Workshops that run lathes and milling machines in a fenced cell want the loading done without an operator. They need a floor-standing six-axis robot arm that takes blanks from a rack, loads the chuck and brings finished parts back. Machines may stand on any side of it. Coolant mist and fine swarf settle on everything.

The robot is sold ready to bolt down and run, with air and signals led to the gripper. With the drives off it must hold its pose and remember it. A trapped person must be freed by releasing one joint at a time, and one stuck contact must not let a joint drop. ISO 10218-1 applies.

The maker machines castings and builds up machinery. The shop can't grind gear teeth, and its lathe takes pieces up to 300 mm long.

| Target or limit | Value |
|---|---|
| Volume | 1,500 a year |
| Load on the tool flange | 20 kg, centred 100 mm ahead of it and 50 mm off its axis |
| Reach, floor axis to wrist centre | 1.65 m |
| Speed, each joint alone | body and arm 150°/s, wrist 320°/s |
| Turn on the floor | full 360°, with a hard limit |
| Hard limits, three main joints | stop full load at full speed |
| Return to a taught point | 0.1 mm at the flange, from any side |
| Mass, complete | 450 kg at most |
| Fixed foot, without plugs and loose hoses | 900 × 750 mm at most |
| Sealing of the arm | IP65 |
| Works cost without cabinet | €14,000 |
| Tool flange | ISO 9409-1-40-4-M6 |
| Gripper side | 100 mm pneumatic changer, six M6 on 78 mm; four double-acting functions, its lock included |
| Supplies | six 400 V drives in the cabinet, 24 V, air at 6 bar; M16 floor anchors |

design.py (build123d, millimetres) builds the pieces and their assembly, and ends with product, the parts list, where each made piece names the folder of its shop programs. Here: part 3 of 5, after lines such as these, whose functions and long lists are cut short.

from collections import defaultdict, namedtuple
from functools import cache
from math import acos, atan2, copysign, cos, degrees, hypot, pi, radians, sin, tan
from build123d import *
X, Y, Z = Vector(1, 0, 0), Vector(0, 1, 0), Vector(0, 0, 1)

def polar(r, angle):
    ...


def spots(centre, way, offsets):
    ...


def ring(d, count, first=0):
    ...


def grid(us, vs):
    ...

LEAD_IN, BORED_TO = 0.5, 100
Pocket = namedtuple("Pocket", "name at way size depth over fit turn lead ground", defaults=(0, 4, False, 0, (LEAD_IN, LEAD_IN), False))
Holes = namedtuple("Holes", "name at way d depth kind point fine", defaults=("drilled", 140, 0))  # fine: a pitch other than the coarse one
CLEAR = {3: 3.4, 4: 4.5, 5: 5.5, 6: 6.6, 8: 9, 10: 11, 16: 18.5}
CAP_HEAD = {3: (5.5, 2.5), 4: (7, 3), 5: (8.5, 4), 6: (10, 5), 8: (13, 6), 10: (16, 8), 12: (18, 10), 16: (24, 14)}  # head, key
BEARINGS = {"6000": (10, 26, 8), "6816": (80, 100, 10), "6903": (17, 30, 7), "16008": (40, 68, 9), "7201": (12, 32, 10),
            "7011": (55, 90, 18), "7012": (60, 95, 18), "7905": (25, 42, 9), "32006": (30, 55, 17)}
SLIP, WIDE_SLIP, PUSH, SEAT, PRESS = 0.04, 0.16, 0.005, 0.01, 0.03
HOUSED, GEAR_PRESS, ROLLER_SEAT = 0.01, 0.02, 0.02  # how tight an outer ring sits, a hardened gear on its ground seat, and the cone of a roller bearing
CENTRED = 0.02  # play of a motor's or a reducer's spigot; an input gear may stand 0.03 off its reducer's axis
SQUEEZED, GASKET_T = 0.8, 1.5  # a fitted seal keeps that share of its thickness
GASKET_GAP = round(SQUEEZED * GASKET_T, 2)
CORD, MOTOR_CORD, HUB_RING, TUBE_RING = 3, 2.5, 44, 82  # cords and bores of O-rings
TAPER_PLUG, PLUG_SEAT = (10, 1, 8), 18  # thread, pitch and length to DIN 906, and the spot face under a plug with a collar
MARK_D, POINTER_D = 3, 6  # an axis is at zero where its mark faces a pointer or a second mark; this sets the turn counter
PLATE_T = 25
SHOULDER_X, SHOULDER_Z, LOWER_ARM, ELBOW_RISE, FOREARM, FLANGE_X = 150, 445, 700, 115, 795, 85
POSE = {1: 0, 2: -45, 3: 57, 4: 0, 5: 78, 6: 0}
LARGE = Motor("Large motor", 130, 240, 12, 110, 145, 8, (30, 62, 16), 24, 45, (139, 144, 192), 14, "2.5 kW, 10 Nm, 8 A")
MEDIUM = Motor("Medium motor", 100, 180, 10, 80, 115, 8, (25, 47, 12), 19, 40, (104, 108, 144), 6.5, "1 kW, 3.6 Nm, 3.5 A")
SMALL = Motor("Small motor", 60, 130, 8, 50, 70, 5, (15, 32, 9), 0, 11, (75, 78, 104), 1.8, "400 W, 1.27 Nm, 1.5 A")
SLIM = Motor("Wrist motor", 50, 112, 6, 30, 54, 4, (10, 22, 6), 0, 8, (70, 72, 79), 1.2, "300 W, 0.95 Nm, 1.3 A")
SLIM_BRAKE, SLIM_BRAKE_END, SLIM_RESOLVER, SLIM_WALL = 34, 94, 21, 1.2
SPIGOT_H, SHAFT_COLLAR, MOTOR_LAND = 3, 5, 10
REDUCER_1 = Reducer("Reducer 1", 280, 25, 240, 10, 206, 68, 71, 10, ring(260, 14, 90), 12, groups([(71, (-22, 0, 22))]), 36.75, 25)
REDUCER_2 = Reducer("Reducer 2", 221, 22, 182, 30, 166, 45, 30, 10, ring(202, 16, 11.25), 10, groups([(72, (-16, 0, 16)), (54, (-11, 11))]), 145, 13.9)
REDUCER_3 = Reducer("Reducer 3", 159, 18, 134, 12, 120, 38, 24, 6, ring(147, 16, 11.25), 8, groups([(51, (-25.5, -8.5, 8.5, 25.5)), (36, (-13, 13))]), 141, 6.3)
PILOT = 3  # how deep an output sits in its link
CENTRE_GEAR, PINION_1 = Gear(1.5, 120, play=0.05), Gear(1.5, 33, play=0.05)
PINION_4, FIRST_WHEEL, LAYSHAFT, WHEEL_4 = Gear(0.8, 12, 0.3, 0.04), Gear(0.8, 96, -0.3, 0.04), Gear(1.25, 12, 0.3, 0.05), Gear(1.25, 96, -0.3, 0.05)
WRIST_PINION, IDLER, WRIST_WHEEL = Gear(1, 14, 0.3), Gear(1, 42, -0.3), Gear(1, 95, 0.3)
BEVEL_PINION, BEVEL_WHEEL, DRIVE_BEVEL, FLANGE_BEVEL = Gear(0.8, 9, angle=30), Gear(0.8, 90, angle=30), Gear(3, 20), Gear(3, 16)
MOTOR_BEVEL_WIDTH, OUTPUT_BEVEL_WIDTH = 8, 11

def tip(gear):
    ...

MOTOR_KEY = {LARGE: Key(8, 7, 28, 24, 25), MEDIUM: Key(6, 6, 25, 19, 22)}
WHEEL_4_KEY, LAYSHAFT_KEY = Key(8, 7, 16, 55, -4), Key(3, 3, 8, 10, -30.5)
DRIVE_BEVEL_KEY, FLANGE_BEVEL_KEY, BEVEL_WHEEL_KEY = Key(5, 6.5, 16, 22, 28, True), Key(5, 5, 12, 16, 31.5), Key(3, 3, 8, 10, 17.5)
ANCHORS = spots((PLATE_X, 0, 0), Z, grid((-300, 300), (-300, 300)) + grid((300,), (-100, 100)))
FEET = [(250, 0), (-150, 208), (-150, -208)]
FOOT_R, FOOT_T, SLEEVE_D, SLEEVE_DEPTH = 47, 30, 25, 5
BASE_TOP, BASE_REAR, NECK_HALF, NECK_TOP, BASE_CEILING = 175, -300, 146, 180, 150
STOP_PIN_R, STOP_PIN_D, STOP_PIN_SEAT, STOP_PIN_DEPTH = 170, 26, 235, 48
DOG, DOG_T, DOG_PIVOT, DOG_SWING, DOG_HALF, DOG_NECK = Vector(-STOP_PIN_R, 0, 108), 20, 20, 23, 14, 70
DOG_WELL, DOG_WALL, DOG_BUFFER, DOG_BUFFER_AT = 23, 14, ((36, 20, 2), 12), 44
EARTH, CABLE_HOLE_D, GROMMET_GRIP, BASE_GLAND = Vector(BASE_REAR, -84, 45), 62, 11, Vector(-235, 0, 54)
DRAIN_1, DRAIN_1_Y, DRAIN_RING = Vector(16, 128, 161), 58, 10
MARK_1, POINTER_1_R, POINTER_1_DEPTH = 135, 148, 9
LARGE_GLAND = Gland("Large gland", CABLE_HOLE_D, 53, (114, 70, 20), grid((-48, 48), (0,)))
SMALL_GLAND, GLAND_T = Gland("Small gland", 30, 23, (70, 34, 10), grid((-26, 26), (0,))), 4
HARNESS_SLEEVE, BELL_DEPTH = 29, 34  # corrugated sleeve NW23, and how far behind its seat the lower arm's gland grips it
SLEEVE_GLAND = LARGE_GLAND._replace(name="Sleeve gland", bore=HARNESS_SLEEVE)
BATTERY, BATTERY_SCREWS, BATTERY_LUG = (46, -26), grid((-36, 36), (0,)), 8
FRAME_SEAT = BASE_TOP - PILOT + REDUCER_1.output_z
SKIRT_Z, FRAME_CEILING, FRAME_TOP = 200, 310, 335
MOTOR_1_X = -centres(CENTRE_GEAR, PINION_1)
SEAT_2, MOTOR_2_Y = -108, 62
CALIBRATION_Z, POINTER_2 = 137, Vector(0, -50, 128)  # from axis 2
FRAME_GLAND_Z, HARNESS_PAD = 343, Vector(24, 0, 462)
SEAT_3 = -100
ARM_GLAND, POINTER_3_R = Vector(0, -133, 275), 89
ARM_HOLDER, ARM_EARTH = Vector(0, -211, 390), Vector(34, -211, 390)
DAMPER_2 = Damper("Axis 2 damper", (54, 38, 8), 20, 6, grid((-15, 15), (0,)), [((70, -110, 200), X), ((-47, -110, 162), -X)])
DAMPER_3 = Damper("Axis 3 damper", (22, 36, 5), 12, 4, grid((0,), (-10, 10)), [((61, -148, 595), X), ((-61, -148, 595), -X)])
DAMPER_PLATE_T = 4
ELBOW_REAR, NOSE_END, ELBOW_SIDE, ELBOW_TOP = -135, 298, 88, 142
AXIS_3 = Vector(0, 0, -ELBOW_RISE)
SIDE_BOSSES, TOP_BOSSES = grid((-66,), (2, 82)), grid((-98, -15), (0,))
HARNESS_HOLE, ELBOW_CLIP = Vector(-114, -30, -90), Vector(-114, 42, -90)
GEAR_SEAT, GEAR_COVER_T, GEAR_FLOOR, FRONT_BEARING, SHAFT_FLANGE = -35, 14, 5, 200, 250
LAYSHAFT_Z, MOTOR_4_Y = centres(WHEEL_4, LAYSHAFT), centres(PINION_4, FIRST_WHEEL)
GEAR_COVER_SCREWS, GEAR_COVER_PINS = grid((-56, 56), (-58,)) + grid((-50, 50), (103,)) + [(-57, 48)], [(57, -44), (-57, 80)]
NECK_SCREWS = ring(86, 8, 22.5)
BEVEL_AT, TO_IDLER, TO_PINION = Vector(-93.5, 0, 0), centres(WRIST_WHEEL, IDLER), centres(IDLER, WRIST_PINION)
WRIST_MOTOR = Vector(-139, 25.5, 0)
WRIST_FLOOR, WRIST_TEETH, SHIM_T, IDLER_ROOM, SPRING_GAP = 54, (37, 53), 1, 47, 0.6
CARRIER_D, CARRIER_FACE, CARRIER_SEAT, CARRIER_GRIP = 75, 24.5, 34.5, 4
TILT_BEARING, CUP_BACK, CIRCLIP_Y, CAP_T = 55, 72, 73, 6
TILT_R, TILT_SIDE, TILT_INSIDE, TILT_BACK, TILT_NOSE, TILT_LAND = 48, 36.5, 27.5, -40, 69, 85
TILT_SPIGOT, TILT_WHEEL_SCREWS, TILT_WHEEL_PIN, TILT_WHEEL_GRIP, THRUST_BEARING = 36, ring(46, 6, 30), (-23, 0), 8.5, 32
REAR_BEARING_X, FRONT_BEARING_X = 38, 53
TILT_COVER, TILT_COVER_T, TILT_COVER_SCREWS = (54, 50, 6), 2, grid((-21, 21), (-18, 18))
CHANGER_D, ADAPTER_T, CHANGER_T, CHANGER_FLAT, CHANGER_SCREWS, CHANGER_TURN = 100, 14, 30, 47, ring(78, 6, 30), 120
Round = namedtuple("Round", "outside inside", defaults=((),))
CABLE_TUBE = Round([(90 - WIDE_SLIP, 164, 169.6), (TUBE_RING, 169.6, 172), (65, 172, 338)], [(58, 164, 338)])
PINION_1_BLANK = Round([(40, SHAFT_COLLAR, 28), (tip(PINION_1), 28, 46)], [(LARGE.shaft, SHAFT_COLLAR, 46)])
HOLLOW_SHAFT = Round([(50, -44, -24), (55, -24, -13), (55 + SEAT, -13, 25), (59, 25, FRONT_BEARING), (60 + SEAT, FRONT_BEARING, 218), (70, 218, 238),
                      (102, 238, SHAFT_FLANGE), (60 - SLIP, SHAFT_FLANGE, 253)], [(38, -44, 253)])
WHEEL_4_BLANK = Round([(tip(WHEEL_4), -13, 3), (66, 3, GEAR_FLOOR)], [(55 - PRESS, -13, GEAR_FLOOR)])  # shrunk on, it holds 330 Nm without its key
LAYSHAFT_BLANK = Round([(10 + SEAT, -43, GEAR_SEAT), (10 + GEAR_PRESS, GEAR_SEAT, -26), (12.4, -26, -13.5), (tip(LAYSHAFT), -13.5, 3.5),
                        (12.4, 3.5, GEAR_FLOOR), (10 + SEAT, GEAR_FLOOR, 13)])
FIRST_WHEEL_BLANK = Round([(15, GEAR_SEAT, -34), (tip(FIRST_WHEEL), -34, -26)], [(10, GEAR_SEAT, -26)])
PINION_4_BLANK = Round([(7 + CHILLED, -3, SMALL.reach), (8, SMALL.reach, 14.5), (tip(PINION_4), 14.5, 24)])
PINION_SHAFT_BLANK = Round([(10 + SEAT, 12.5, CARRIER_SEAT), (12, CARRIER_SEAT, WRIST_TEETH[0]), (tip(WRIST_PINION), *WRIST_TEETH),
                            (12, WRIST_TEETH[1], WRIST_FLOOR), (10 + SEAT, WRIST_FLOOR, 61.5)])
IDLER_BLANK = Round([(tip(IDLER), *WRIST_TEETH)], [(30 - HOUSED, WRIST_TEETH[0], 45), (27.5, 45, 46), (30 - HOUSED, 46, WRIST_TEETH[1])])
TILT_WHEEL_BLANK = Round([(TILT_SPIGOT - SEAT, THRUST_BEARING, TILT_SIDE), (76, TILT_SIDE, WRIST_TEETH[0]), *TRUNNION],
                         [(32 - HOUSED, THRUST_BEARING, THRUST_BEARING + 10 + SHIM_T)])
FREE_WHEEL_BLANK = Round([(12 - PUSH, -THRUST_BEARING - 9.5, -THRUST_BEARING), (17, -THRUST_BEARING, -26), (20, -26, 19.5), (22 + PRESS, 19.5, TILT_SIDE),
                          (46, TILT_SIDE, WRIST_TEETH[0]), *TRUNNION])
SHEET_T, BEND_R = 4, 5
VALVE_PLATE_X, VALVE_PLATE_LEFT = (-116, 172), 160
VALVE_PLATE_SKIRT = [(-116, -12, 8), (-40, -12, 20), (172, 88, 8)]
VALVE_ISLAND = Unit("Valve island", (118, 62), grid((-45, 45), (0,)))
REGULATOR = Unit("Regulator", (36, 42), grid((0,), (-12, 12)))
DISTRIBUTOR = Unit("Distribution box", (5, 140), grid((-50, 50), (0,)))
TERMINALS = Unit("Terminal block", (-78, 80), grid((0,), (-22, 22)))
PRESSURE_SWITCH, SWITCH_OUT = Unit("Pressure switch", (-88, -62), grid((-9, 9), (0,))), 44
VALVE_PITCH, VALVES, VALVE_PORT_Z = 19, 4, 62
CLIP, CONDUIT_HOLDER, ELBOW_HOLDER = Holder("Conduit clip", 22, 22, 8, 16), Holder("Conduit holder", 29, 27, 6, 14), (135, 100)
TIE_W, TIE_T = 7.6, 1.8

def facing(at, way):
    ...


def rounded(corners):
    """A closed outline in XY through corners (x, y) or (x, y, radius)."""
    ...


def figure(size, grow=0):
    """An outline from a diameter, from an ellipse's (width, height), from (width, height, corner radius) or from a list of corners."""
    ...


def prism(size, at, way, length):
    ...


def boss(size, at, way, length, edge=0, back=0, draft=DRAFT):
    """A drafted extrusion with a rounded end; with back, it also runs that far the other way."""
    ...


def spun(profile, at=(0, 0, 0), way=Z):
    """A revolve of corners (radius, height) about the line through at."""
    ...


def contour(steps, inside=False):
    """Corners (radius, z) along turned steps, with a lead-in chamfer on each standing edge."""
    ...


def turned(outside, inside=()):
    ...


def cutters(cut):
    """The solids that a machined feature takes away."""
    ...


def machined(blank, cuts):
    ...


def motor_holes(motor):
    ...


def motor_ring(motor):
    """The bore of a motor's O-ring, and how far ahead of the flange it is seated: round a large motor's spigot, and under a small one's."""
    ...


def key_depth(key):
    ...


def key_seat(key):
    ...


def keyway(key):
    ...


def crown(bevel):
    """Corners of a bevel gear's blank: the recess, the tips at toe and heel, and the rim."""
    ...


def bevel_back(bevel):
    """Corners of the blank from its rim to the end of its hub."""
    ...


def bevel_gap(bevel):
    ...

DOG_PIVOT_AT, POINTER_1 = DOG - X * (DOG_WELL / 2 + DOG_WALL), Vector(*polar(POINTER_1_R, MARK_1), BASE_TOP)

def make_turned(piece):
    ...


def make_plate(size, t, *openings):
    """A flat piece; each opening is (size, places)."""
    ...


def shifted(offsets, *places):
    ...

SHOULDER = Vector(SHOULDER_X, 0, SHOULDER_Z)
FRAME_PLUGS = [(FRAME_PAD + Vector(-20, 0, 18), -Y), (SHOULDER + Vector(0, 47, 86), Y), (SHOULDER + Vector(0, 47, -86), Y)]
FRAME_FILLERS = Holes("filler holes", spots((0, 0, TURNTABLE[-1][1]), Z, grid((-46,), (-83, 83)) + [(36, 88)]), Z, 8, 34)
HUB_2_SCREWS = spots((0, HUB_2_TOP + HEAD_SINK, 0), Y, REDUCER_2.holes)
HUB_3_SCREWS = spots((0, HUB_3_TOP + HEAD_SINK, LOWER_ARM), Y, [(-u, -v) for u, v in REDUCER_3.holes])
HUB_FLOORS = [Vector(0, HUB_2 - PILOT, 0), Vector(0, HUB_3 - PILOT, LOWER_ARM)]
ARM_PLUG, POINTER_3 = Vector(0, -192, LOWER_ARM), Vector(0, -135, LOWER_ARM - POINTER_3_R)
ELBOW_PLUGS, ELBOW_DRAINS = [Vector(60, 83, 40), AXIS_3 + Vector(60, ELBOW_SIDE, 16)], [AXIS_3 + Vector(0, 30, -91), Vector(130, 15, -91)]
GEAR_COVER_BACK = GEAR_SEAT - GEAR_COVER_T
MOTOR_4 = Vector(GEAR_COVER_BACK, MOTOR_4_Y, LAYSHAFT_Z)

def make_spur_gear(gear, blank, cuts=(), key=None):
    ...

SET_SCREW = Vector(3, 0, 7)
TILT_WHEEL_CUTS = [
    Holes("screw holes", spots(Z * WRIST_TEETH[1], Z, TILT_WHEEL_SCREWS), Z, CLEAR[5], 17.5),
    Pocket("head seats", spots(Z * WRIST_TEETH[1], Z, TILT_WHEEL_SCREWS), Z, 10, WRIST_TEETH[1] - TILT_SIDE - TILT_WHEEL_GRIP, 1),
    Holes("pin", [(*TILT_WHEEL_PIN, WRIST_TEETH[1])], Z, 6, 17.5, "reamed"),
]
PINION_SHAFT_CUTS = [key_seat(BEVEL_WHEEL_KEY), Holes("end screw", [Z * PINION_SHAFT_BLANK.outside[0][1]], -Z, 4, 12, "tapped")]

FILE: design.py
SPUR_GEARS = {  # teeth, blank, milled features, keyway
    "Axis 1 pinion": (PINION_1, PINION_1_BLANK, [], MOTOR_KEY[LARGE]),
    "Axis 4 pinion": (PINION_4, PINION_4_BLANK, [Pocket("flat", [SET_SCREW], X, (10, 5, 2), 0, 1)], None),
    "Axis 4 first wheel": (FIRST_WHEEL, FIRST_WHEEL_BLANK, [], LAYSHAFT_KEY),
    "Axis 4 layshaft": (LAYSHAFT, LAYSHAFT_BLANK, [key_seat(LAYSHAFT_KEY)], None),
    "Axis 4 wheel": (WHEEL_4, WHEEL_4_BLANK, [], WHEEL_4_KEY),
    "Wrist pinion shaft": (WRIST_PINION, PINION_SHAFT_BLANK, PINION_SHAFT_CUTS, None),
    "Idler": (IDLER, IDLER_BLANK, [], None),
    "Tilt wheel": (WRIST_WHEEL, TILT_WHEEL_BLANK, TILT_WHEEL_CUTS, None),
    "Free wheel": (WRIST_WHEEL, FREE_WHEEL_BLANK, [key_seat(DRIVE_BEVEL_KEY)], None),
}
Bevel = namedtuple("Bevel", "gear mate width rim back hub bore key holes", defaults=(0, None, ()))  # back and the hub's end are measured from the apex
BEVEL_WHEEL_BACK = 9.5
PULLER_HOLES = Holes("puller threads", spots(Z * BEVEL_WHEEL_BACK, Z, ring(32, 2, 90)), Z, 5, 8, "tapped")
BEVEL_GEARS = {
    "Bevel wheel": Bevel(BEVEL_WHEEL, BEVEL_PINION, MOTOR_BEVEL_WIDTH, 71.4, BEVEL_WHEEL_BACK, (20, 13.5), 10 - SEAT, BEVEL_WHEEL_KEY._replace(z=8), [PULLER_HOLES]),
    "Drive bevel": Bevel(DRIVE_BEVEL, FLANGE_BEVEL, OUTPUT_BEVEL_WIDTH, 56, TILT_INSIDE, (40 + SEAT, TILT_SIDE), 22, DRIVE_BEVEL_KEY),
    "Flange bevel": Bevel(FLANGE_BEVEL, DRIVE_BEVEL, OUTPUT_BEVEL_WIDTH, 41, 33.5, (30, REAR_BEARING_X), 16, FLANGE_BEVEL_KEY),
}
# Faced to length at assembly, it sets the play of the motor's bevel pair
SHIM = Round(*[[(d, WRIST_MOTOR.Y - crown(BEVEL_GEARS["Bevel wheel"])[0][1], CARRIER_SEAT - 8)] for d in (15, 10 + SLIP)])


def bevel_blank(bevel):
    floor, end, r = crown(bevel)[0][1], bevel.hub[1], bevel.bore / 2
    bore = contour([(bevel.bore, floor, end)], inside=True)[::-1] if r else [(0, end), (0, floor)]
    return spun(crown(bevel) + bevel_back(bevel) + bore)


def make_bevel_gear(bevel):
    gap, teeth = bevel_gap(bevel), bevel.gear.z
    with BuildPart() as wheel:
        add(bevel_blank(bevel))
        with PolarLocations(0, teeth, 180 / teeth):
            add(gap, mode=Mode.SUBTRACT)
        if bevel.key:
            add(keyway(bevel.key), mode=Mode.SUBTRACT)
    return machined(wheel.part, bevel.holes)


# ---------------------------------------------------------------- bent sheet

def angle_section(foot, high, lip=0):
    """An angle with its outer corner at the origin; a lip is folded back over the foot."""
    top = [(SHEET_T, high - SHEET_T, BEND_R), (lip, high - SHEET_T), (lip, high), (0, high, BEND_R + SHEET_T)] if lip else [(SHEET_T, high), (0, high)]
    return [(0, 0, BEND_R + SHEET_T), (foot, 0), (foot, SHEET_T), (SHEET_T, SHEET_T, BEND_R), *top]


def make_bracket(bracket):
    with BuildPart() as angle:
        add(prism(angle_section(bracket.foot, bracket.high, bracket.lip), (0, -bracket.width / 2, 0), Y, bracket.width))
        with Locations(*bracket.foot_holes):
            Hole(bracket.hole / 2)
        add(prism(bracket.window, (0, 0, bracket.window_z), X, SHEET_T), mode=Mode.SUBTRACT)
        for at in bracket.lip_holes:
            add(prism(CLEAR[6], (*at, bracket.high), -Z, SHEET_T), mode=Mode.SUBTRACT)
    return angle.part


UNITS = (VALVE_ISLAND, REGULATOR, DISTRIBUTOR, TERMINALS, PRESSURE_SWITCH)
VALVE_PLATE_TOP_HOLES = [(CLEAR[8], TOP_BOSSES), (CLEAR[4], [p for unit in UNITS for p in shifted(unit.screws, unit.at)])]
VALVE_PLATE_SIDE_HOLES = [(CLEAR[8], SIDE_BOSSES), (CLEAR[6], [ELBOW_HOLDER])]


def make_valve_plate():
    (x0, x1), side, top = VALVE_PLATE_X, -ELBOW_SIDE - SHEET_T, ELBOW_TOP + SHEET_T
    with BuildPart() as plate:
        section = [(side + c[0], top - c[1], *c[2:]) for c in angle_section(VALVE_PLATE_LEFT - side, 170)]
        add(prism(section, (x0, 0, 0), X, x1 - x0))
        add(prism([*VALVE_PLATE_SKIRT, (x1, top + 1), (x0, top + 1)], (0, side - 1, 0), Y, 300), mode=Mode.INTERSECT)
        for d, places in VALVE_PLATE_TOP_HOLES:
            add([prism(d, p, -Z, SHEET_T) for p in spots((0, 0, top), Z, places)], mode=Mode.SUBTRACT)
        for d, places in VALVE_PLATE_SIDE_HOLES:
            add([prism(d, p, Y, SHEET_T) for p in spots((0, side, 0), Y, places)], mode=Mode.SUBTRACT)
    return plate.part


# ---------------------------------------------------------------- bought parts

def make_screw(d, length, button=False):
    """ISO 4762, or ISO 7380 with a button head."""
    head, key = CAP_HEAD[d]
    high = 0.55 * d if button else d
    crown = [(0.95 * d, 0), (0.95 * d, 0.1 * d), (0.75 * d, 0.38 * d), (0.42 * d, high)] if button else [(head / 2, 0), (head / 2, 0.9 * d), (head / 2 - 0.1 * d, d)]
    with BuildPart() as screw:
        add(spun([(0, -length), (d / 2 - 0.4, -length), (d / 2, 0.4 - length), (d / 2, 0), *crown, (0, high)]))
        with BuildSketch(Plane.XY.offset(high)):
            RegularPolygon((round(1.25 * d) / 2 if button else key) / 2, 6, major_radius=False)
        extrude(amount=-0.55 * high, mode=Mode.SUBTRACT)
    return screw.part


def make_set_screw(d, length):
    with BuildPart() as screw:
        add(turned([(d, -length, 0)]))
        with BuildSketch():
            RegularPolygon(d / 4, 6, major_radius=False)
        extrude(amount=-0.4 * d, mode=Mode.SUBTRACT)
    return screw.part


def make_nut(d, flats, high):
    with BuildPart() as nut:
        with BuildSketch():
            RegularPolygon(flats / 2, 6, major_radius=False)
            Circle(d / 2, mode=Mode.SUBTRACT)
        extrude(amount=high)
    return nut.part


def make_washer(bore, d, t):
    return make_plate(d, t, (bore, [(0, 0)]))


def make_standoff(length):
    return make_turned(Round([(4.2, 0, length)], [(3, length - 6.5, length)]))


def make_grommet(hole, bore):
    """Its flange lies on the wall, and a barb behind it. The slit membrane that closes round the harness isn't drawn"""
    r, grip = hole / 2, GROMMET_GRIP
    with BuildPart() as grommet:
        add(spun([(bore / 2, 3, 2), (r + 4, 3, 1), (r + 4, 0), (r, 0), (r, -grip), (r + 0.8, -grip), (r - 1, -grip - 2.5), (bore / 2, -grip - 2.5, 2)]))
    return grommet.part


def make_gland(gland):
    """Its flange lies on z = 0. The rubber inserts that grip each cable aren't drawn"""
    with BuildPart() as body:
        add(make_plate(gland.flange, GLAND_T, (CLEAR[6], gland.screws)))
        add(turned([(gland.hole - 2, -14, 1)]))
        Hole(gland.bore / 2)
    return body.part


def make_sleeve_gland():
    """Its bell mouth leads the sleeve round three diameters' radius."""
    r, bend = HARNESS_SLEEVE / 2, 3 * HARNESS_SLEEVE
    with BuildPart() as body:
        add(make_plate(SLEEVE_GLAND.flange, GLAND_T, (CLEAR[6], SLEEVE_GLAND.screws)))
        add(turned([(SLEEVE_GLAND.hole - 2, -BELL_DEPTH - 8, 1)]))
        with BuildSketch(Plane.XZ):
            with Locations((0, -BELL_DEPTH)):
                Rectangle(bend, BELL_DEPTH + GLAND_T, align=Align.MIN)
            with Locations((bend, -BELL_DEPTH)):
                Circle(bend - r - LEAD_IN, mode=Mode.SUBTRACT)
        revolve(axis=Axis.Z, mode=Mode.SUBTRACT)
        Hole(r)
    return body.part


def make_cable_tie(d):
    with BuildPart() as tie:
        Cylinder(d / 2 + TIE_T, TIE_W)
        with Locations((d / 2 + 2.5, 0)):
            Box(7, 9, 12)
        Hole(d / 2)
    return tie.part


def make_cable_liner():
    d, start, end = HOLLOW_SHAFT.inside[0]
    r = d / 2
    with BuildPart() as liner:  # a flange at one end, a barb at the other
        add(spun([(r - 1.5, start - 2), (r + 3, start - 2), (r + 3, start), (r - 0.1, start), (r - 0.1, end + 0.2), (r + 0.3, end + 0.2), (r - 0.5, end + 3), (r - 1.5, end + 3)]))
    return liner.part


def make_guide_bush():
    return make_turned(Round([(CABLE_TUBE.inside[0][0], -12, 0), (64, 0, 3)], [(53, -12, 3)]))


def make_earth_terminal():
    with BuildPart() as terminal:
        add(prism(12, (0, 0, 0), Z, 1))
        add(prism((10, 5, 0.5), (9, 0, 0), Z, 1))
        add(prism(6, (10, 0, 3.2), X, 10))
        Hole(3.2)
    return terminal.part


def make_dowel(d, length):
    return make_turned(Round([(d, 0, length)]))


def make_key(key):
    floor = key.shaft / 2 - key_depth(key)
    with BuildPart() as part:
        if key.woodruff:
            add(cutters(key_seat(key._replace(w=key.w + PRESS))))
            split(bisect_by=Plane.YZ.offset(floor + key.h), keep=Keep.BOTTOM)
        else:
            add(prism((key.w, key.length - 0.2, key.w / 2 - 0.05), (floor, 0, key.z), X, key.h))
    return part.part


def make_oil_plug():
    with BuildPart() as plug:
        add(turned([(10, -8, 0), (14, 0, 3)]))
        with BuildSketch(Plane.XY.offset(3)):
            RegularPolygon(2.5, 6, major_radius=False)
        extrude(amount=-5, mode=Mode.SUBTRACT)
    return plug.part


def make_filler_plug():
    """Its thread tapers by 1 in 16, and jams in the port's first turns."""
    d, pitch, length = TAPER_PLUG
    with BuildPart() as plug:
        add(spun([(0, -length), (d / 2 - (length - pitch) / 32, -length), (d / 2 + pitch / 32, 0), (0, 0)]))
        with BuildSketch():
            RegularPolygon(d / 4, 6, major_radius=False)
        extrude(amount=-length / 2, mode=Mode.SUBTRACT)
    return plug.part


def make_locknut():
    with BuildPart() as nut:
        add(turned([(75, 0, 9), (67, 9, 11)], [(55, 0, 11)]))
        with PolarLocations(37.5, 4, 45):
            Box(6, 7, 30, mode=Mode.SUBTRACT)
    return nut.part


def make_bearing_ring(code, outer):
    """The row of rolling elements is drawn as one with the outer ring"""
    d, big, width = BEARINGS[code]
    wall, a, b = (big - d) * 0.26, 0.25 * width, 0.75 * width
    if outer:
        return make_turned(Round([(big, 0, width)], [(big - wall, 0, a), (d + 0.7 * wall, a, b), (big - wall, b, width)]))
    return make_turned(Round([(d + wall, 0, a - 0.02), (d + 0.7 * wall - 0.06, a - 0.02, b + 0.02), (d + wall, b + 0.02, width)], [(d, 0, width)]))


def make_lip_seal(d, big, width):
    with BuildPart() as seal:
        add(spun([(big / 2 - 0.4, 0), (big / 2, 0.4), (big / 2, width), (big / 2 - 1.5, width), (big / 2 - 1.5, 1.5), (d / 2 + 2, 1.5),
                  (d / 2 + 2, width - 0.5), (d / 2 + 0.7, width - 0.5), (d / 2, width - 1.2), (d / 2, width - 2), (d / 2 + 0.8, 0)]))
    return seal.part


def make_sealing_cap():
    return make_turned(Round([(55, 0, CAP_T)], [(51, 0, CAP_T - 2)]))


def make_circlip():
    with BuildPart() as clip:
        add(make_plate(58, 2, (48, [(0, 0)]), (2.5, [polar(26, a) for a in (-20, 20)])))
        add(prism((20, 12, 1), (26, 0, 0), Z, 2), mode=Mode.SUBTRACT)
    return clip.part


def make_disc_spring(d, bore, t, high):
    with BuildPart() as spring:
        add(spun([(d / 2, 0), (d / 2, t), (bore / 2, high), (bore / 2, high - t)]))
    return spring.part


def motor_levels(motor):
    """Where the front wall and the stator end, the brake begins and the case ends, behind the flange."""
    front = max(motor.bearing[2], motor.flange) + 2
    return [-front, *(-level for level in motor.levels)]


def motor_sockets(motor):
    """Places of the power and the resolver socket, and the way they face."""
    if motor is SLIM:
        return [Vector(0, v, -motor.length - 12) for v in (-6, 6)], -Z
    return [Vector(v * motor.square, motor.square * 0.62, -0.9 * motor.length) for v in (-0.16, 0.16)], Y


def motor_section(motor):
    """A square with its corners notched for the screws."""
    half, notch, r = motor.square / 2, motor_holes(motor)[0][0] - 1.2 * motor.screw, motor.square / 30
    quarter = [(half, notch, r), (notch, notch, motor.screw), (notch, half, r)]
    return Face(rounded([(a * x - b * y, b * x + a * y, radius) for a, b in ((1, 0), (0, 1), (-1, 0), (0, -1)) for x, y, radius in quarter]))

def make_motor_case(motor):
    front, _, _, rear = motor_levels(motor)
    section = motor_section(motor)
    with BuildPart() as case:
        add(prism((motor.square, motor.square, motor.square / 9), (0, 0, 0), -Z, motor.flange))
        extrude(section, -rear, dir=-Z)
        add(turned([(motor.spigot - CENTRED, -1, SPIGOT_H)]))
        add(prism(0.8 * motor.square, (0, 0, front), -Z, motor.length), mode=Mode.SUBTRACT)
        add(prism(motor.bearing[1], (0, 0, front), Z, motor.bearing[2]), mode=Mode.SUBTRACT)
        Hole(motor.bearing[0] / 2 + 0.3)
        with Locations(*motor_holes(motor)):
            Hole(CLEAR[motor.screw] / 2)
        if motor.shaft:
            with Locations((0, 0, (front + rear) / 2)), PolarLocations(motor.square / 2, 4), GridLocations(0, 0.44 * motor.square, 1, 2), GridLocations(0, 4.5, 1, 3):
                Box(3, 2.5, front - rear, mode=Mode.SUBTRACT)
    return case.part


def make_motor_stator(motor):
    front, end, _, _ = motor_levels(motor)
    return make_turned(Round([(0.8 * motor.square, end, front - 2)], [(0.5 * motor.square, end, front - 2)]))


def make_motor_brake(motor):
    _, _, start, rear = motor_levels(motor)
    d, big, width = motor.bearing
    outside = [(SLIM_BRAKE, -SLIM_BRAKE_END, rear)] * (motor is SLIM) + [(0.8 * motor.square, rear, start)]
    return make_turned(Round(outside, [(d + 0.6, outside[0][1], start - width), (big, start - width, start)]))


def make_motor_resolver(motor):
    d, start = (SLIM_RESOLVER, -SLIM_BRAKE_END) if motor is SLIM else (0.48 * motor.square, motor_levels(motor)[3])
    return make_turned(Round([(d, 4 - motor.length, start)], [(motor.bearing[0] + 0.6, 4 - motor.length, start)]))


def make_motor_bearing(motor):
    d, big, width = motor.bearing
    return make_turned(Round([(big, 0, width)], [(d + SLIP, 0, width)]))


def make_motor_cover(motor):
    rear = motor_levels(motor)[3]
    section = Plane.XY.offset(rear) * motor_section(motor)
    places, way = motor_sockets(motor)
    with BuildPart() as cover:
        if motor is SLIM:
            step, wall = -SLIM_BRAKE_END, SLIM_WALL
            add(turned([(SLIM_RESOLVER + 2 * wall, -motor.length, step - wall), (SLIM_BRAKE + 2 * wall, step - wall, rear - wall), (43, rear - wall, rear)],
                       [(SLIM_RESOLVER, 2 - motor.length, step), (SLIM_BRAKE, step, rear)]))
        else:
            extrude(section, motor.length + rear, dir=-Z)
            chamfer(cover.edges().group_by(Axis.Z)[0], motor.square / 60)
            add(prism(0.8 * motor.square, (0, 0, rear), -Z, motor.length + rear - 3), mode=Mode.SUBTRACT)
        add([prism(max(motor.square / 6, 9), p, -way, 13 if motor is SLIM else motor.square * 0.14) for p in places])
    return cover.part


def make_motor_rotor(motor):
    front, end, start, _ = motor_levels(motor)
    d = motor.bearing[0]
    steps = [(d, 5 - motor.length, start + 0.05), (1.3 * d, start + 0.05, end + 1), (0.5 * motor.square - 1, end + 1, front - 3), (1.3 * d, front - 3, front - 0.05)]
    if motor.shaft:
        steps += [(d, front - 0.05, SHAFT_COLLAR), (motor.shaft - 0.02, SHAFT_COLLAR, motor.reach)]
        return machined(turned(steps), [key_seat(MOTOR_KEY[motor]), Holes("end screw", [(0, 0, motor.reach)], Z, 6, 18, "tapped")])
    if motor is SMALL:
        shaft = turned([*steps, (d, front - 0.05, motor.reach)], [(7, -3, motor.reach)])
        return machined(shaft, [Holes("set screw", [SET_SCREW + X * 4.5], X, 4, 6)])
    apex, heel = BEVEL_AT.X - WRIST_MOTOR.X, BEVEL_WHEEL.m * BEVEL_WHEEL.z / 2
    pinion = make_bevel_gear(Bevel(BEVEL_PINION, BEVEL_WHEEL, MOTOR_BEVEL_WIDTH, 5, heel + 1, (4, heel + 2)))
    with BuildPart() as rotor:  # it comes with the bevel pinion cut on its shaft
        add(turned([*steps, (d, front - 0.05, apex - heel - 0.5), (5.4, apex - heel - 0.5, apex - heel + 0.2)]))
        add(Pos(0, 0, apex) * Rot(180, 0, 0) * pinion)
    return rotor.part


def reducer_levels(reducer):
    return -reducer.spigot_h, 2, reducer.flange_t, reducer.output_z - PILOT - 1


def make_reducer_case(reducer):
    low, a, b, high = reducer_levels(reducer)
    d, out = reducer.body_d, reducer.output_d - WIDE_SLIP + SLIP
    with BuildPart() as case:
        add(turned([(d - CENTRED, low, -7), (d - 4.8, -7, -3), (d - CENTRED, -3, 0), (reducer.flange_d, 0, b), (d, b, high)],
                   [(out + SLIP, low, a), (out - 12, a, b), (out + SLIP, b, high)]))
        with Locations(*reducer.case_holes):
            Hole(CLEAR[reducer.case_screw] / 2)
    return case.part


def make_reducer_output(reducer):
    low, a, b, _ = reducer_levels(reducer)
    out, top = reducer.output_d - WIDE_SLIP, reducer.output_z
    inside = [(100 - HOUSED, low, low + 10), (reducer.bore, low + 10, top)] if reducer is REDUCER_1 else [(reducer.bore, low, top)]
    blank = turned([(out, low, a - 0.03), (out - 12.04, a - 0.03, b + 0.03), (out, b + 0.03, top)], inside)
    oil_way = [Holes("oil way", [(DRAIN_1.X, -DRAIN_1_Y, top)], Z, 8, top - low)] * (reducer is REDUCER_1)
    return machined(blank, [Holes("output screws", spots((0, 0, top), Z, reducer.holes), Z, reducer.screw, 2 * reducer.screw, "tapped"), *oil_way])


def make_o_ring(bore, cord):
    with BuildPart() as seal:
        Torus((bore + cord) / 2, cord / 2)
    return seal.part


def make_centre_gear():
    return make_spur_gear(CENTRE_GEAR, Round([(80, FRAME_SEAT + 1, FRAME_SEAT + 10), (85, FRAME_SEAT + 10, 290), (tip(CENTRE_GEAR), 290, 306),
                                              (85, 306, FRAME_CEILING), (80, FRAME_CEILING, FRAME_CEILING + 10)], [(68, FRAME_SEAT + 1, FRAME_CEILING + 10)]))


INPUT_GRIP = 115


def input_length(motor):
    return MOTOR_2_Y - SEAT_2 - 10 if motor is LARGE else ELBOW_SIDE - SEAT_3 + 17


def make_input_gear(reducer, motor):
    """Its teeth lie inside the reducer, and aren't drawn"""
    end, hub = input_length(motor), motor.reach + 8
    with BuildPart() as gear:
        add(turned([(motor.shaft + 16, SHAFT_COLLAR, hub), (reducer.bore - 4, hub, end - 18), (reducer.bore - 1, end - 18, end)],
                   [(motor.shaft, SHAFT_COLLAR, motor.reach + 1), (CLEAR[6], motor.reach + 1, end)]))
        add(prism(11, (0, 0, motor.reach + INPUT_GRIP), Z, end), mode=Mode.SUBTRACT)
        add(keyway(MOTOR_KEY[motor]) & prism(60, (0, 0, 0), Z, motor.reach), mode=Mode.SUBTRACT)
    return gear.part


def make_socket(socket):
    """A panel socket with its keyed plug housing; the flange lies under z = 0."""
    with BuildPart() as part:
        add(prism(socket.flange, (0, 0, 0), -Z, 3))
        extrude(Face(figure(socket.body, -0.3)), 14, dir=Z)
        add(boss(socket.body, (0, 0, -3), -Z, 22, 1.5, draft=0.5))
        extrude(Plane.XY.offset(-12) * Face(figure(socket.body, -2.5)), 14, dir=-Z, mode=Mode.SUBTRACT)
        add(prism((3, 5, 0.5), (0, figure(socket.body).bounding_box().max.Y - 3.5, -10), -Z, 12))
        with Locations(*socket.screws):
            Hole(CLEAR[socket.screw] / 2)
    return part.part


def make_air_port():
    return make_turned(Round([(12, -24, -8), (13.5, -8, -5), (19, -5, 0), (14, 0, 14)], [(8, -24, 14)]))


def make_battery():
    with BuildPart() as pack:
        add(prism((82, 14, 4), (0, 0, 0), Z, BATTERY_LUG))
        add(boss((56, 36, 4), (0, 0, 0), Z, 18, 4))
        with Locations(*BATTERY_SCREWS):
            Hole(1.5)
    return pack.part


def unit_screws(unit):
    return [Holes("screws", spots((0, 0, 0), Z, unit.screws), -Z, 4, 9, "tapped")]


VALVE_X = [(k - (VALVES - 1) / 2) * VALVE_PITCH for k in range(VALVES)]


def make_valve_island():
    with BuildPart() as island:
        add(prism((106, 62, 3), (0, 0, 0), Z, 24))
        for x in VALVE_X:
            add(prism((VALVE_PITCH - 1, 56, 1), (x, 0, 24), Z, 24))
            add(boss((VALVE_PITCH - 3, 52, 2), (x, -52, 20), Z, 32, 1.5))
            add(prism(8, (x, -76, 40), -Y, 14))
            add([Pos(x, y) * turned([(13, 47, 54), (10, 54, VALVE_PORT_Z - 2), (12, VALVE_PORT_Z - 2, VALVE_PORT_Z)], [(6, 54, VALVE_PORT_Z)]) for y in (-10, 10)])
    return machined(island.part, unit_screws(VALVE_ISLAND))


def make_regulator():
    with BuildPart() as body:
        add(prism((38, 38, 5), (0, 0, 0), Z, 34))
        add(prism(14, (-24, 0, 15), X, 48))
    return machined(body.part, unit_screws(REGULATOR))


def make_regulator_knob():
    return make_turned(Round([(28, 34, 78), (38, 78, 84), (22, 84, 98), (10, 98, 116)]))


DISTRIBUTOR_X = (-42, -14, 14, 42)


def make_distribution_box():
    with BuildPart() as box:
        add(boss((132, 32, 6), (0, 0, 0), Z, 22, 2))
        add([Pos(x, 0) * turned([(15, 21, 32), (11, 32, 44)]) for x in DISTRIBUTOR_X])
    return machined(box.part, unit_screws(DISTRIBUTOR))


def make_terminal_block():
    with BuildPart() as block:
        add(prism([(-26, 0), (26, 0), (26, 22), (17, 22), (17, 34), (9, 34), (9, 44), (-9, 44), (-9, 34), (-17, 34), (-17, 22), (-26, 22)], (0, -33, 0), Y, 66))
        for x, z in ((-21.5, 22), (-13, 34), (0, 44), (13, 34), (21.5, 22)):
            with Locations((x, 0, z)), GridLocations(0, 8, 1, 8):
                Box(4, 4, 8, mode=Mode.SUBTRACT)
    return machined(block.part, unit_screws(TERMINALS))


def make_pressure_switch():
    with BuildPart() as switch:
        add(boss((32, 36, 2), (0, -SWITCH_OUT, 0), Z, 31, 1, draft=0.5))
        add(prism((28, 40, 3), (0, -12, 0), Z, 12))  # its bracket
        add(prism((22, 16, 1), (0, -SWITCH_OUT - 19, 19), Y, 2), mode=Mode.SUBTRACT)
        add(prism(11, (0, 16 - SWITCH_OUT, 20), Y, 14))
    return machined(switch.part, unit_screws(PRESSURE_SWITCH))


def make_conduit_holder(kind):
    """Two ribbed rings on a foot, with the screw between them."""
    _, d, rise, screw, _ = kind
    ring_w, gap = round(0.6 * d), CAP_HEAD[screw][0] / 2 + 2
    with BuildPart() as holder:
        add(prism((2 * (gap + ring_w) - 2, 24, 3), (0, 0, 0), Z, rise - d / 2 - 1.5))
        for way in (X, -X):
            add(spun([(d / 2 + 1.5, gap), (d / 2 + 8, gap, 2), (d / 2 + 8, gap + ring_w - 5, 1), (d / 2 + 6, gap + ring_w - 5),
                      (d / 2 + 6, gap + ring_w, 1), (d / 2 + 2.5, gap + ring_w)], (0, 0, rise), way))
        add(prism(CLEAR[screw], (0, 0, 0), Z, rise), mode=Mode.SUBTRACT)
        add(prism(2 * screw + 0.5, (0, 0, 4), Z, rise), mode=Mode.SUBTRACT)
    return holder.part


def make_cable_coupling():
    with BuildPart() as coupling:
        add(prism((44, 40, 4), (0, 0, 0), Z, 22))
        for x in (-19, 19):
            add(facing((x, 0, 26), Y) * turned([(18, -62, -44), (23, -44, -20), (27, -20, -9), (21, -9, 9), (27, 9, 20), (23, 20, 44), (18, 44, 62)]))
        add(prism(CLEAR[8], (0, 0, 0), Z, 30), mode=Mode.SUBTRACT)
        add(prism(16.5, (0, 0, 4), Z, 40), mode=Mode.SUBTRACT)
    return coupling.part


def make_tool_changer():
    """The robot's side of a pneumatic changer, with its locking boss and a flat for a module."""
    with BuildPart() as changer:
        add(turned([(60 - SLIP, -1.5, 0), (CHANGER_D, 0, CHANGER_T), (48, CHANGER_T, CHANGER_T + 18)], [(30, CHANGER_T + 8, CHANGER_T + 18)]))
        split(bisect_by=Plane.YZ.offset(CHANGER_FLAT), keep=Keep.BOTTOM)
        with Locations(*spots((0, 0, CHANGER_T), Z, CHANGER_SCREWS)):
            CounterBoreHole(CLEAR[6] / 2, 5.5, 10)
        add([Pos(*p) * turned([(8, CHANGER_T - 1, CHANGER_T + 12)]) for p in ring(76, 2, 60)])
    return machined(changer.part, [Holes("module screws", CHANGER_MODULE, X, 5, 9, "tapped")])


CHANGER_MODULE = spots((CHANGER_FLAT, 0, CHANGER_T / 2), X, grid((-7.5, 7.5), (0,)))


# ---------------------------------------------------------------- places and order of assembly

BASE = Pos(0, 0, PLATE_T)
FRAME = BASE * Rot(0, 0, POSE[1])
ARM = FRAME * Pos(SHOULDER) * Rot(0, POSE[2], 0)
ELBOW = ARM * Pos(0, 0, LOWER_ARM) * Rot(0, POSE[3], 0) * Pos(0, 0, ELBOW_RISE)
FORE = ELBOW * Rot(POSE[4], 0, 0)
WRIST = FORE * Pos(FOREARM, 0, 0)
TILT = WRIST * Rot(0, POSE[5], 0)
ALONG_X, ALONG_Y = facing((0, 0, 0), X).location, facing((0, 0, 0), Y).location
TOOL = TILT * Rot(POSE[6], 0, 0) * ALONG_X
LINKS = {"base": BASE, "frame": FRAME, "lower arm": ARM, "elbow": ELBOW, "forearm": FORE, "tilt": TILT, "flange": TOOL}
PLACES, BODIES, JOINS = defaultdict(list), defaultdict(list, {link: [] for link in LINKS}), []


def on(at, way, turn=0):
    return facing(at, way).location * Rot(0, 0, turn)


def point(frame, at):
    return [round(v, 3) for v in (frame * Pos(Vector(at))).position]


def heading(frame, way):
    return [round(v, 6) for v in (frame * Pos(Vector(way))).position - frame.position]


def new_copy(piece, body, place):
    PLACES[piece].append(place)
    BODIES[body].append(f"{piece}-{len(PLACES[piece])}")
    return BODIES[body][-1]


class Bench:
    """A group of pieces that is put together, step by step, in one link's coordinates."""

    def __init__(self, name, frame, body):
        self.name, self.frame, self.body, self.steps = name, frame, body, []

    def step(self, names, way, travel):
        """way: where the pieces come from, or a list of moves from their place outward."""
        move = {"path": [heading(self.frame, leg) for leg in way]} if isinstance(way, list) else {"from": heading(self.frame, way), "travel": travel}
        self.steps.append({"put": names} | (move if self.steps else {}))

    def put(self, piece, places=Pos(), way=Z, travel=60, body=None, pressed=None, join="press"):
        names = [new_copy(piece, body or self.body, self.frame * p) for p in (places if isinstance(places, list) else [places])]
        JOINS.extend([name, pressed, join] for name in names if pressed)
        self.step(names, way, travel)
        return names[0]

    def screws(self, piece, points, way, body=None, travel=70):
        self.put(piece, [on(p, way) for p in points], way, travel, body)

    def unit(self, parts, way, travel):
        names = [new_copy(piece, body, self.frame * place) for piece, body, place in parts]
        self.step(names, way, travel)
        return names

    def bearing(self, code, place, inner, outer, way, travel=80):
        """inner, outer: the body of that ring, and the copy that it is pressed into, or None if it slides."""
        names = self.unit([(f"Bearing {code} inner", inner[0], place), (f"Bearing {code} outer", outer[0], place)], way, travel)
        JOINS.extend([name, seat, "press"] for name, (_, seat) in zip(names, (inner, outer)) if seat)

    def reducer(self, reducer, seat, way, case_body, output_body, output_turn):
        self.unit([(f"{reducer.name} case", case_body, on(seat, way)), (f"{reducer.name} O-ring", case_body, on(seat, way) * Pos(0, 0, -5)),
                   (f"{reducer.name} output", output_body, on(seat, way, output_turn))], way, 150)
        self.screws(f"Screw M{reducer.case_screw}x{40 if reducer.case_screw == 10 else 30}", spots(Vector(seat) + way * reducer.flange_t, way, reducer.case_holes), way)

    def gland(self, gland, place):
        way = Vector(heading(place, Z))
        self.put(gland.name, place, way, 100)
        self.screws("Button screw M6x14", [point(place, (*p, GLAND_T)) for p in gland.screws], way)

    def mount(self, group, way, travel):
        self.steps.append({"group": group.name, "steps": group.steps})
        self.step([f"@{group.name}"], way, travel)

    def motor(self, axis, motor, place, screw, angle=0):
        """Builds an axis' motor with its pinion aside, and screws it on."""
        MOTORS[axis] = motor, self.body, self.frame * place
        drive, rotor = Bench(f"motor {axis}", self.frame * place, self.body), f"rotor {axis}"
        front, _, brake, _ = motor_levels(motor)
        turn = Rot(0, 0, angle)
        drive.unit([*[(f"{motor.name} {part}", self.body, Pos()) for part in ("case", "stator", "brake", "resolver", "cover")],
                    *[(f"{motor.name} bearing", self.body, Pos(0, 0, z)) for z in (front, brake - motor.bearing[2])],
                    (f"{motor.name} rotor", rotor, turn)], Z, 0)
        if motor.shaft:
            drive.put(f"{motor.name} key", way=X, travel=20, body=rotor)
        if axis == 1:
            drive.put("Axis 1 pinion", body=rotor)
            drive.put("Pinion washer", Pos(0, 0, 46), body=rotor)
            drive.screws("Screw M6x20", [(0, 0, 49)], Z, rotor)
        elif axis in (2, 3):
            drive.put(f"Reducer {axis} input gear", body=rotor)
            drive.screws("Screw M6x130", [(0, 0, motor.reach + INPUT_GRIP)], Z, rotor, 190)
        elif axis == 4:
            drive.put("Axis 4 pinion", turn, body=rotor, pressed=f"{motor.name} rotor-1")  # chilled, into the warm shaft
            drive.put("Set screw M4x4", turn * on(SET_SCREW + X * 4, X), Vector(heading(turn, X)), 20, rotor)
        out, (bore, ahead) = Vector(heading(place, -Z)), motor_ring(motor)
        self.put(f"O-ring {bore:g}x{MOTOR_CORD}", place * Pos(0, 0, ahead + SQUEEZED * MOTOR_CORD / 2), out, 230)
        self.mount(drive, out, 230)
        self.screws(screw, [point(place, (*p, -motor.flange)) for p in motor_holes(motor)], out, travel=motor.length + 30)


def holder(bench, name, place, kind=CLIP, travel=30):
    HOLDERS[name] = bench.body, bench.frame * place * Pos(0, 0, kind.rise)
    way = Vector(heading(place, Z))
    bench.put(kind.name, place, way, travel)
    bench.put(f"Button screw M{kind.screw}x{kind.length}", place * Pos(0, 0, 4), way, travel + 20)


MOTORS, HOLDERS = {}, {}
# Screws get thread locker, which also seals the tapped holes that run through; the gear cover, the wrist's halves, its spring cover
# and its joint with the forearm get flange sealant; the gear rooms are filled with oil. None of these is drawn

# Axis 1. The reducer's bearings allow 3500 Nm of tilt at work and 7000 for a moment; axis 2 brings 1460 at its rated torque and 3290 at its peak.
turntable = Bench("turntable", FRAME, "frame")
turntable.put("Frame")
turntable.put("Seal 65x80x8", on((0, 0, FRAME_CEILING + 21), -Z), -Z, 140, pressed="Frame-1")
turntable.bearing("6816", Pos(0, 0, FRAME_CEILING), ("centre gear", "Reducer 1 centre gear-1"), ("frame", "Frame-1"), -Z, 130)
turntable.put("Reducer 1 centre gear", Pos(), -Z, 130, "centre gear")
turntable.bearing("6816", Pos(0, 0, FRAME_SEAT), ("centre gear", "Reducer 1 centre gear-1"), ("base", "Reducer 1 output-1"), -Z)
turntable.reducer(REDUCER_1, (0, 0, FRAME_SEAT), -Z, "frame", "base", POSE[1])
turntable.put("Stop pin", Pos(STOP_PIN_R, 0, STOP_PIN_SEAT), -Z, 120, pressed="Frame-1")

pedestal = Bench("pedestal", BASE, "base")
pedestal.put("Base")
pedestal.put("Large grommet", on(Z * BASE_CEILING, -Z), -Z, 170, pressed="Base-1", join="snap")
pedestal.put("Cable tube")
pedestal.put(f"O-ring {TUBE_RING}x{CORD}", Pos(0, 0, BASE_TOP - PILOT - SQUEEZED * CORD / 2), travel=180)
pedestal.put(f"O-ring {DRAIN_RING}x{MOTOR_CORD}", Pos(DRAIN_1.X, DRAIN_1_Y, BASE_TOP - PILOT - SQUEEZED * MOTOR_CORD / 2))
pedestal.screws("Filler plug", [DRAIN_1], Y, travel=30)
pedestal.put(f"Dowel {POINTER_D}x30", Pos(POINTER_1 - Z * POINTER_1_DEPTH), pressed="Base-1")
for side in (-1, 1):
    lean = Pos(DOG) * Rot(-side * DOG_SWING, 0, 0)
    pedestal.put("Dog buffer", lean * on((0, side * DOG_HALF, DOG_BUFFER_AT), Y * side, 90), [Vector(heading(lean, Y * (-30 * side))), Z * 80], pressed="Base-1", join="glue")
dog = Bench("stop dog", BASE * on(DOG - X * DOG_T / 2, X, 90), "base")
dog.put("Stop dog", body="stop dog")
for z, way in ((-SHIM_T - 0.2, -Z), (DOG_T + 0.2, Z)):
    dog.put("Shim ring 20x28x1", Pos(0, 0, z), way)  # stuck on with grease
pedestal.mount(dog, Z, 100)
pedestal.put("Dog bush", on(DOG_PIVOT_AT, X), -X, 170, pressed="Base-1")
pedestal.gland(LARGE_GLAND, on(BASE_GLAND, -X))
pedestal.mount(turntable, Z, 200)
pedestal.screws("Screw M12x40", spots((0, 0, BASE_CEILING), Z, [(u, -v) for u, v in REDUCER_1.holes]), -Z, travel=200)
pedestal.put("Guide bush", Pos(0, 0, CABLE_TUBE.outside[-1][2]), pressed="Cable tube-1")

robot = Bench("robot", BASE, "base")
robot.put("Base plate")
robot.screws("Anchor screw", ANCHORS, Z)
robot.put("Guide sleeve", [Pos(*p, -SLEEVE_DEPTH) for p in FEET[1:]])
robot.mount(pedestal, Z, 60)
for p in FEET:
    robot.put("Washer M16", Pos(*p, FOOT_T), [Z * 20, Vector(p)])
    robot.put("Screw M16x55", Pos(*p, FOOT_T + 3), [Z * 62, Vector(p)])
robot.frame, robot.body = FRAME, "frame"
robot.put(LARGE_GLAND.name, on(Z * (FRAME_GLAND_Z + GLAND_T), -Z, 90), [Z * 5, Y * 200])
robot.screws("Button screw M6x14", [(0, u, FRAME_GLAND_Z + GLAND_T) for u, _ in LARGE_GLAND.screws], Z)
holder(robot, "harness", on(HARNESS_PAD, -X, -90), CONDUIT_HOLDER)
robot.motor(1, LARGE, on((MOTOR_1_X, 0, FRAME_TOP), -Z, 180), "Screw M8x25")

# Axis 2
robot.reducer(REDUCER_2, SHOULDER + Y * SEAT_2, -Y, "frame", "lower arm", -POSE[2])
robot.motor(2, LARGE, on(SHOULDER + Y * MOTOR_2_Y, -Y, 90), "Screw M8x25")
for at, way in FRAME_PLUGS:
    robot.screws("Oil plug", [at], way, travel=20)
robot.screws("Filler plug", FRAME_FILLERS.at, Z, travel=20)
robot.put(f"Dowel {POINTER_D}x50", on(SHOULDER + POINTER_2 + Y * 22, -Y), -Y, pressed="Frame-1")
robot.frame, robot.body = ARM, "lower arm"
arm = Bench("lower arm", ARM, "lower arm")
arm.put("Lower arm")
arm.gland(SLEEVE_GLAND, on(ARM_GLAND, Y))
holder(arm, "elbow loop", on(ARM_HOLDER, Y, -90), CONDUIT_HOLDER, 110)
arm.put("Earth terminal", on(ARM_EARTH, Y, 90), Y, 110)
arm.screws("Screw M6x10", [ARM_EARTH + Y], Y, travel=110)
arm.put(f"Dowel {POINTER_D}x50", on(POINTER_3 - Y * 10, Y), Y, pressed="Lower arm-1")
arm.put(f"O-ring {HUB_RING}x{CORD}", [on(p - Y * SQUEEZED * CORD / 2, Y) for p in HUB_FLOORS], Y)
for damper, screw in ((DAMPER_2, "Button screw M6x14"), (DAMPER_3, "Button screw M4x12")):
    for at, way in damper.at:
        top = Vector(at) + way * DAMPER_PLATE_T
        pad = Bench(f"{damper.name.lower()} {'front' if way == X else 'rear'}", ARM, "lower arm")
        pad.put(damper.name, on(top, way), way, pressed=pad.put(f"{damper.name} plate", on(at, way)), join="overmould")
        arm.mount(pad, way, 60)
        arm.screws(screw, spots(top, way, damper.screws), way)
robot.mount(arm, -Y, 150)
robot.screws("Screw M10x40", HUB_2_SCREWS, -Y, travel=110)

# Axis 4
tube = Bench("forearm", FORE, "forearm")
tube.put("Forearm")
tube.put("Hollow shaft", ALONG_X, -X)
tube.screws("Screw M8x25", spots((SHAFT_FLANGE - 12, 0, 0), X, NECK_SCREWS), -X)
tube.put("Cable liner", ALONG_X, -X, 310, pressed="Hollow shaft-1", join="snap")

LAY = Pos(0, 0, LAYSHAFT_Z) * ALONG_X * Rot(0, 0, 180 / LAYSHAFT.z)
layshaft = Bench("layshaft", ELBOW * LAY, "layshaft")
layshaft.put("Axis 4 layshaft")
layshaft.put("Layshaft key", way=X)
layshaft.put("Axis 4 first wheel", way=-Z, pressed="Axis 4 layshaft-1")
layshaft.bearing("6000", Pos(0, 0, GEAR_SEAT - 8), ("layshaft", "Axis 4 layshaft-1"), ("elbow", "Gear cover-1"), -Z)

lid = Bench("gear cover", ELBOW, "elbow")
lid.put("Gear cover")
lid.put("Seal 50x65x8", on((GEAR_SEAT - 8, 0, 0), X), X, pressed="Gear cover-1")

upper = Bench("upper arm", ELBOW, "elbow")
upper.put("Elbow housing")
upper.bearing("7012", on((FRONT_BEARING, 0, 0), X), ("forearm", "Hollow shaft-1"), ("elbow", "Elbow housing-1"), X, 110)
upper.put("Seal 70x95x10", on((229, 0, 0), -X), X, 90, pressed="Elbow housing-1")
upper.mount(tube, X, 360)  # a tube from the rear backs the bearing's inner ring
upper.put("Shim ring 55x68x2", on((23, 0, 0), X), -X, 170, "forearm")  # picked to set the preload of both bearings
upper.bearing("7011", on((GEAR_FLOOR, 0, 0), X), ("forearm", "Hollow shaft-1"), ("elbow", "Elbow housing-1"), -X, 170)
upper.bearing("6000", LAY * Pos(0, 0, GEAR_FLOOR), ("layshaft", "Axis 4 layshaft-1"), ("elbow", "Elbow housing-1"), -X, 170)
upper.put("Wheel key", ALONG_X, [Y * 8, -X * 150], body="forearm")
upper.put("Axis 4 wheel", ALONG_X, -X, 150, "forearm", "Hollow shaft-1")
upper.put("Locknut", on((-24, 0, 0), X), -X, 130, "forearm")  # it clamps the wheel, the inner ring and the shim
upper.mount(layshaft, -X, 160)
upper.put("Dowel 6x16", [on(p, X) for p in spots((GEAR_SEAT - 8, 0, 0), X, GEAR_COVER_PINS)], -X, 120, pressed="Elbow housing-1")
upper.mount(lid, -X, 120)
upper.screws("Screw M6x25", spots((GEAR_COVER_BACK, 0, 0), X, GEAR_COVER_SCREWS), -X, travel=120)
upper.gland(SMALL_GLAND, on(HARNESS_HOLE, -Z, 90))
holder(upper, "motor 3", on(ELBOW_CLIP, -Z, -90))
upper.motor(4, SMALL, on(MOTOR_4, X, 180), "Screw M5x16", 180 / PINION_4.z)
upper.screws("Oil plug", ELBOW_PLUGS, Y)
upper.screws("Oil plug", ELBOW_DRAINS, -Z)

# Axis 3
upper.reducer(REDUCER_3, AXIS_3 + Y * SEAT_3, -Y, "elbow", "lower arm", 180 + POSE[3])
upper.motor(3, MEDIUM, on(AXIS_3 + Y * ELBOW_SIDE, -Y, 180), "Screw M8x22")
robot.mount(upper, Y, 100)
robot.screws("Screw M8x40", HUB_3_SCREWS, -Y, travel=110)
robot.screws("Oil plug", [ARM_PLUG], -Y)

# Axis 6 in the tilt body
spindle = Bench("tool flange", TOOL, "flange")
spindle.put("Tool flange")
spindle.put("Shim ring 16x22x1", Pos(0, 0, REAR_BEARING_X), -Z)  # picked to set the preload
spindle.put("Flange key", way=X)

tilt = Bench("tilt body", TILT, "tilt")
tilt.put("Tilt body")
tilt.bearing("7905", on(X * FRONT_BEARING_X, X), ("flange", "Tool flange-1"), ("tilt", "Tilt body-1"), X)
tilt.put("Seal 30x42x6", on(X * TILT_NOSE, -X), X, pressed="Tilt body-1")
tilt.mount(spindle, X, 70)  # a tube from the rear backs the bearing's inner ring
tilt.bearing("7905", on(X * REAR_BEARING_X, X), ("flange", "Tool flange-1"), ("tilt", "Tilt body-1"), -X, 100)
tilt.put("Flange bevel", ALONG_X, [-X * 28, Y * 80], body="flange", pressed="Tool flange-1")
BEVEL_FLOOR = crown(BEVEL_GEARS["Flange bevel"])[0][1]
tilt.put("Bevel washer", on((BEVEL_FLOOR, 0, 0), -X), -X, 80, "flange")
tilt.screws("Screw M5x12", [(BEVEL_FLOOR - 2, 0, 0)], -X, "flange", 90)
tilt.put("Dowel 6x16", on((TILT_WHEEL_PIN[0], 8 - TILT_SIDE, 0), -Y), -Y, pressed="Tilt body-1")
TILT_LID = X * (TILT_BACK - GASKET_GAP - TILT_COVER_T)
tilt.put("Tilt gasket", on((TILT_BACK, 0, 0), -X), -X)
tilt.put("Tilt cover", on((TILT_BACK - GASKET_GAP, 0, 0), -X), -X)
tilt.screws("Button screw M3x8", spots(TILT_LID, X, TILT_COVER_SCREWS), -X)
tilt.screws("Sealing washer M4", [TILT_LID], -X)
tilt.screws("Button screw M4x8", [TILT_LID - X * 0.8], -X)

fixed = Bench("tilt wheel", TILT * on((0, 0, 0), -Y), "tilt")
fixed.put("Tilt wheel")
fixed.put("Shim ring 22x32x1", Pos(0, 0, THRUST_BEARING + 10), -Z)  # picked to set the play of the output bevels
fixed.bearing("7201", Pos(0, 0, THRUST_BEARING), ("free wheel", None), ("tilt", "Tilt wheel-1"), -Z)

FREE_TURN = 180 / DRIVE_BEVEL.z
free = Bench("free wheel", TILT * ALONG_Y * Rot(0, 0, FREE_TURN), "free wheel")
bevel = Bench("drive bevel", free.frame, "drive bevel")
bevel.put("Drive bevel")
bevel.bearing("16008", Pos(0, 0, TILT_INSIDE), ("drive bevel", "Drive bevel-1"), ("tilt", None), Z)
free.put("Free wheel")
free.put("Bevel key", way=X, pressed="Free wheel-1")
free.mount(bevel, -Z, 80)
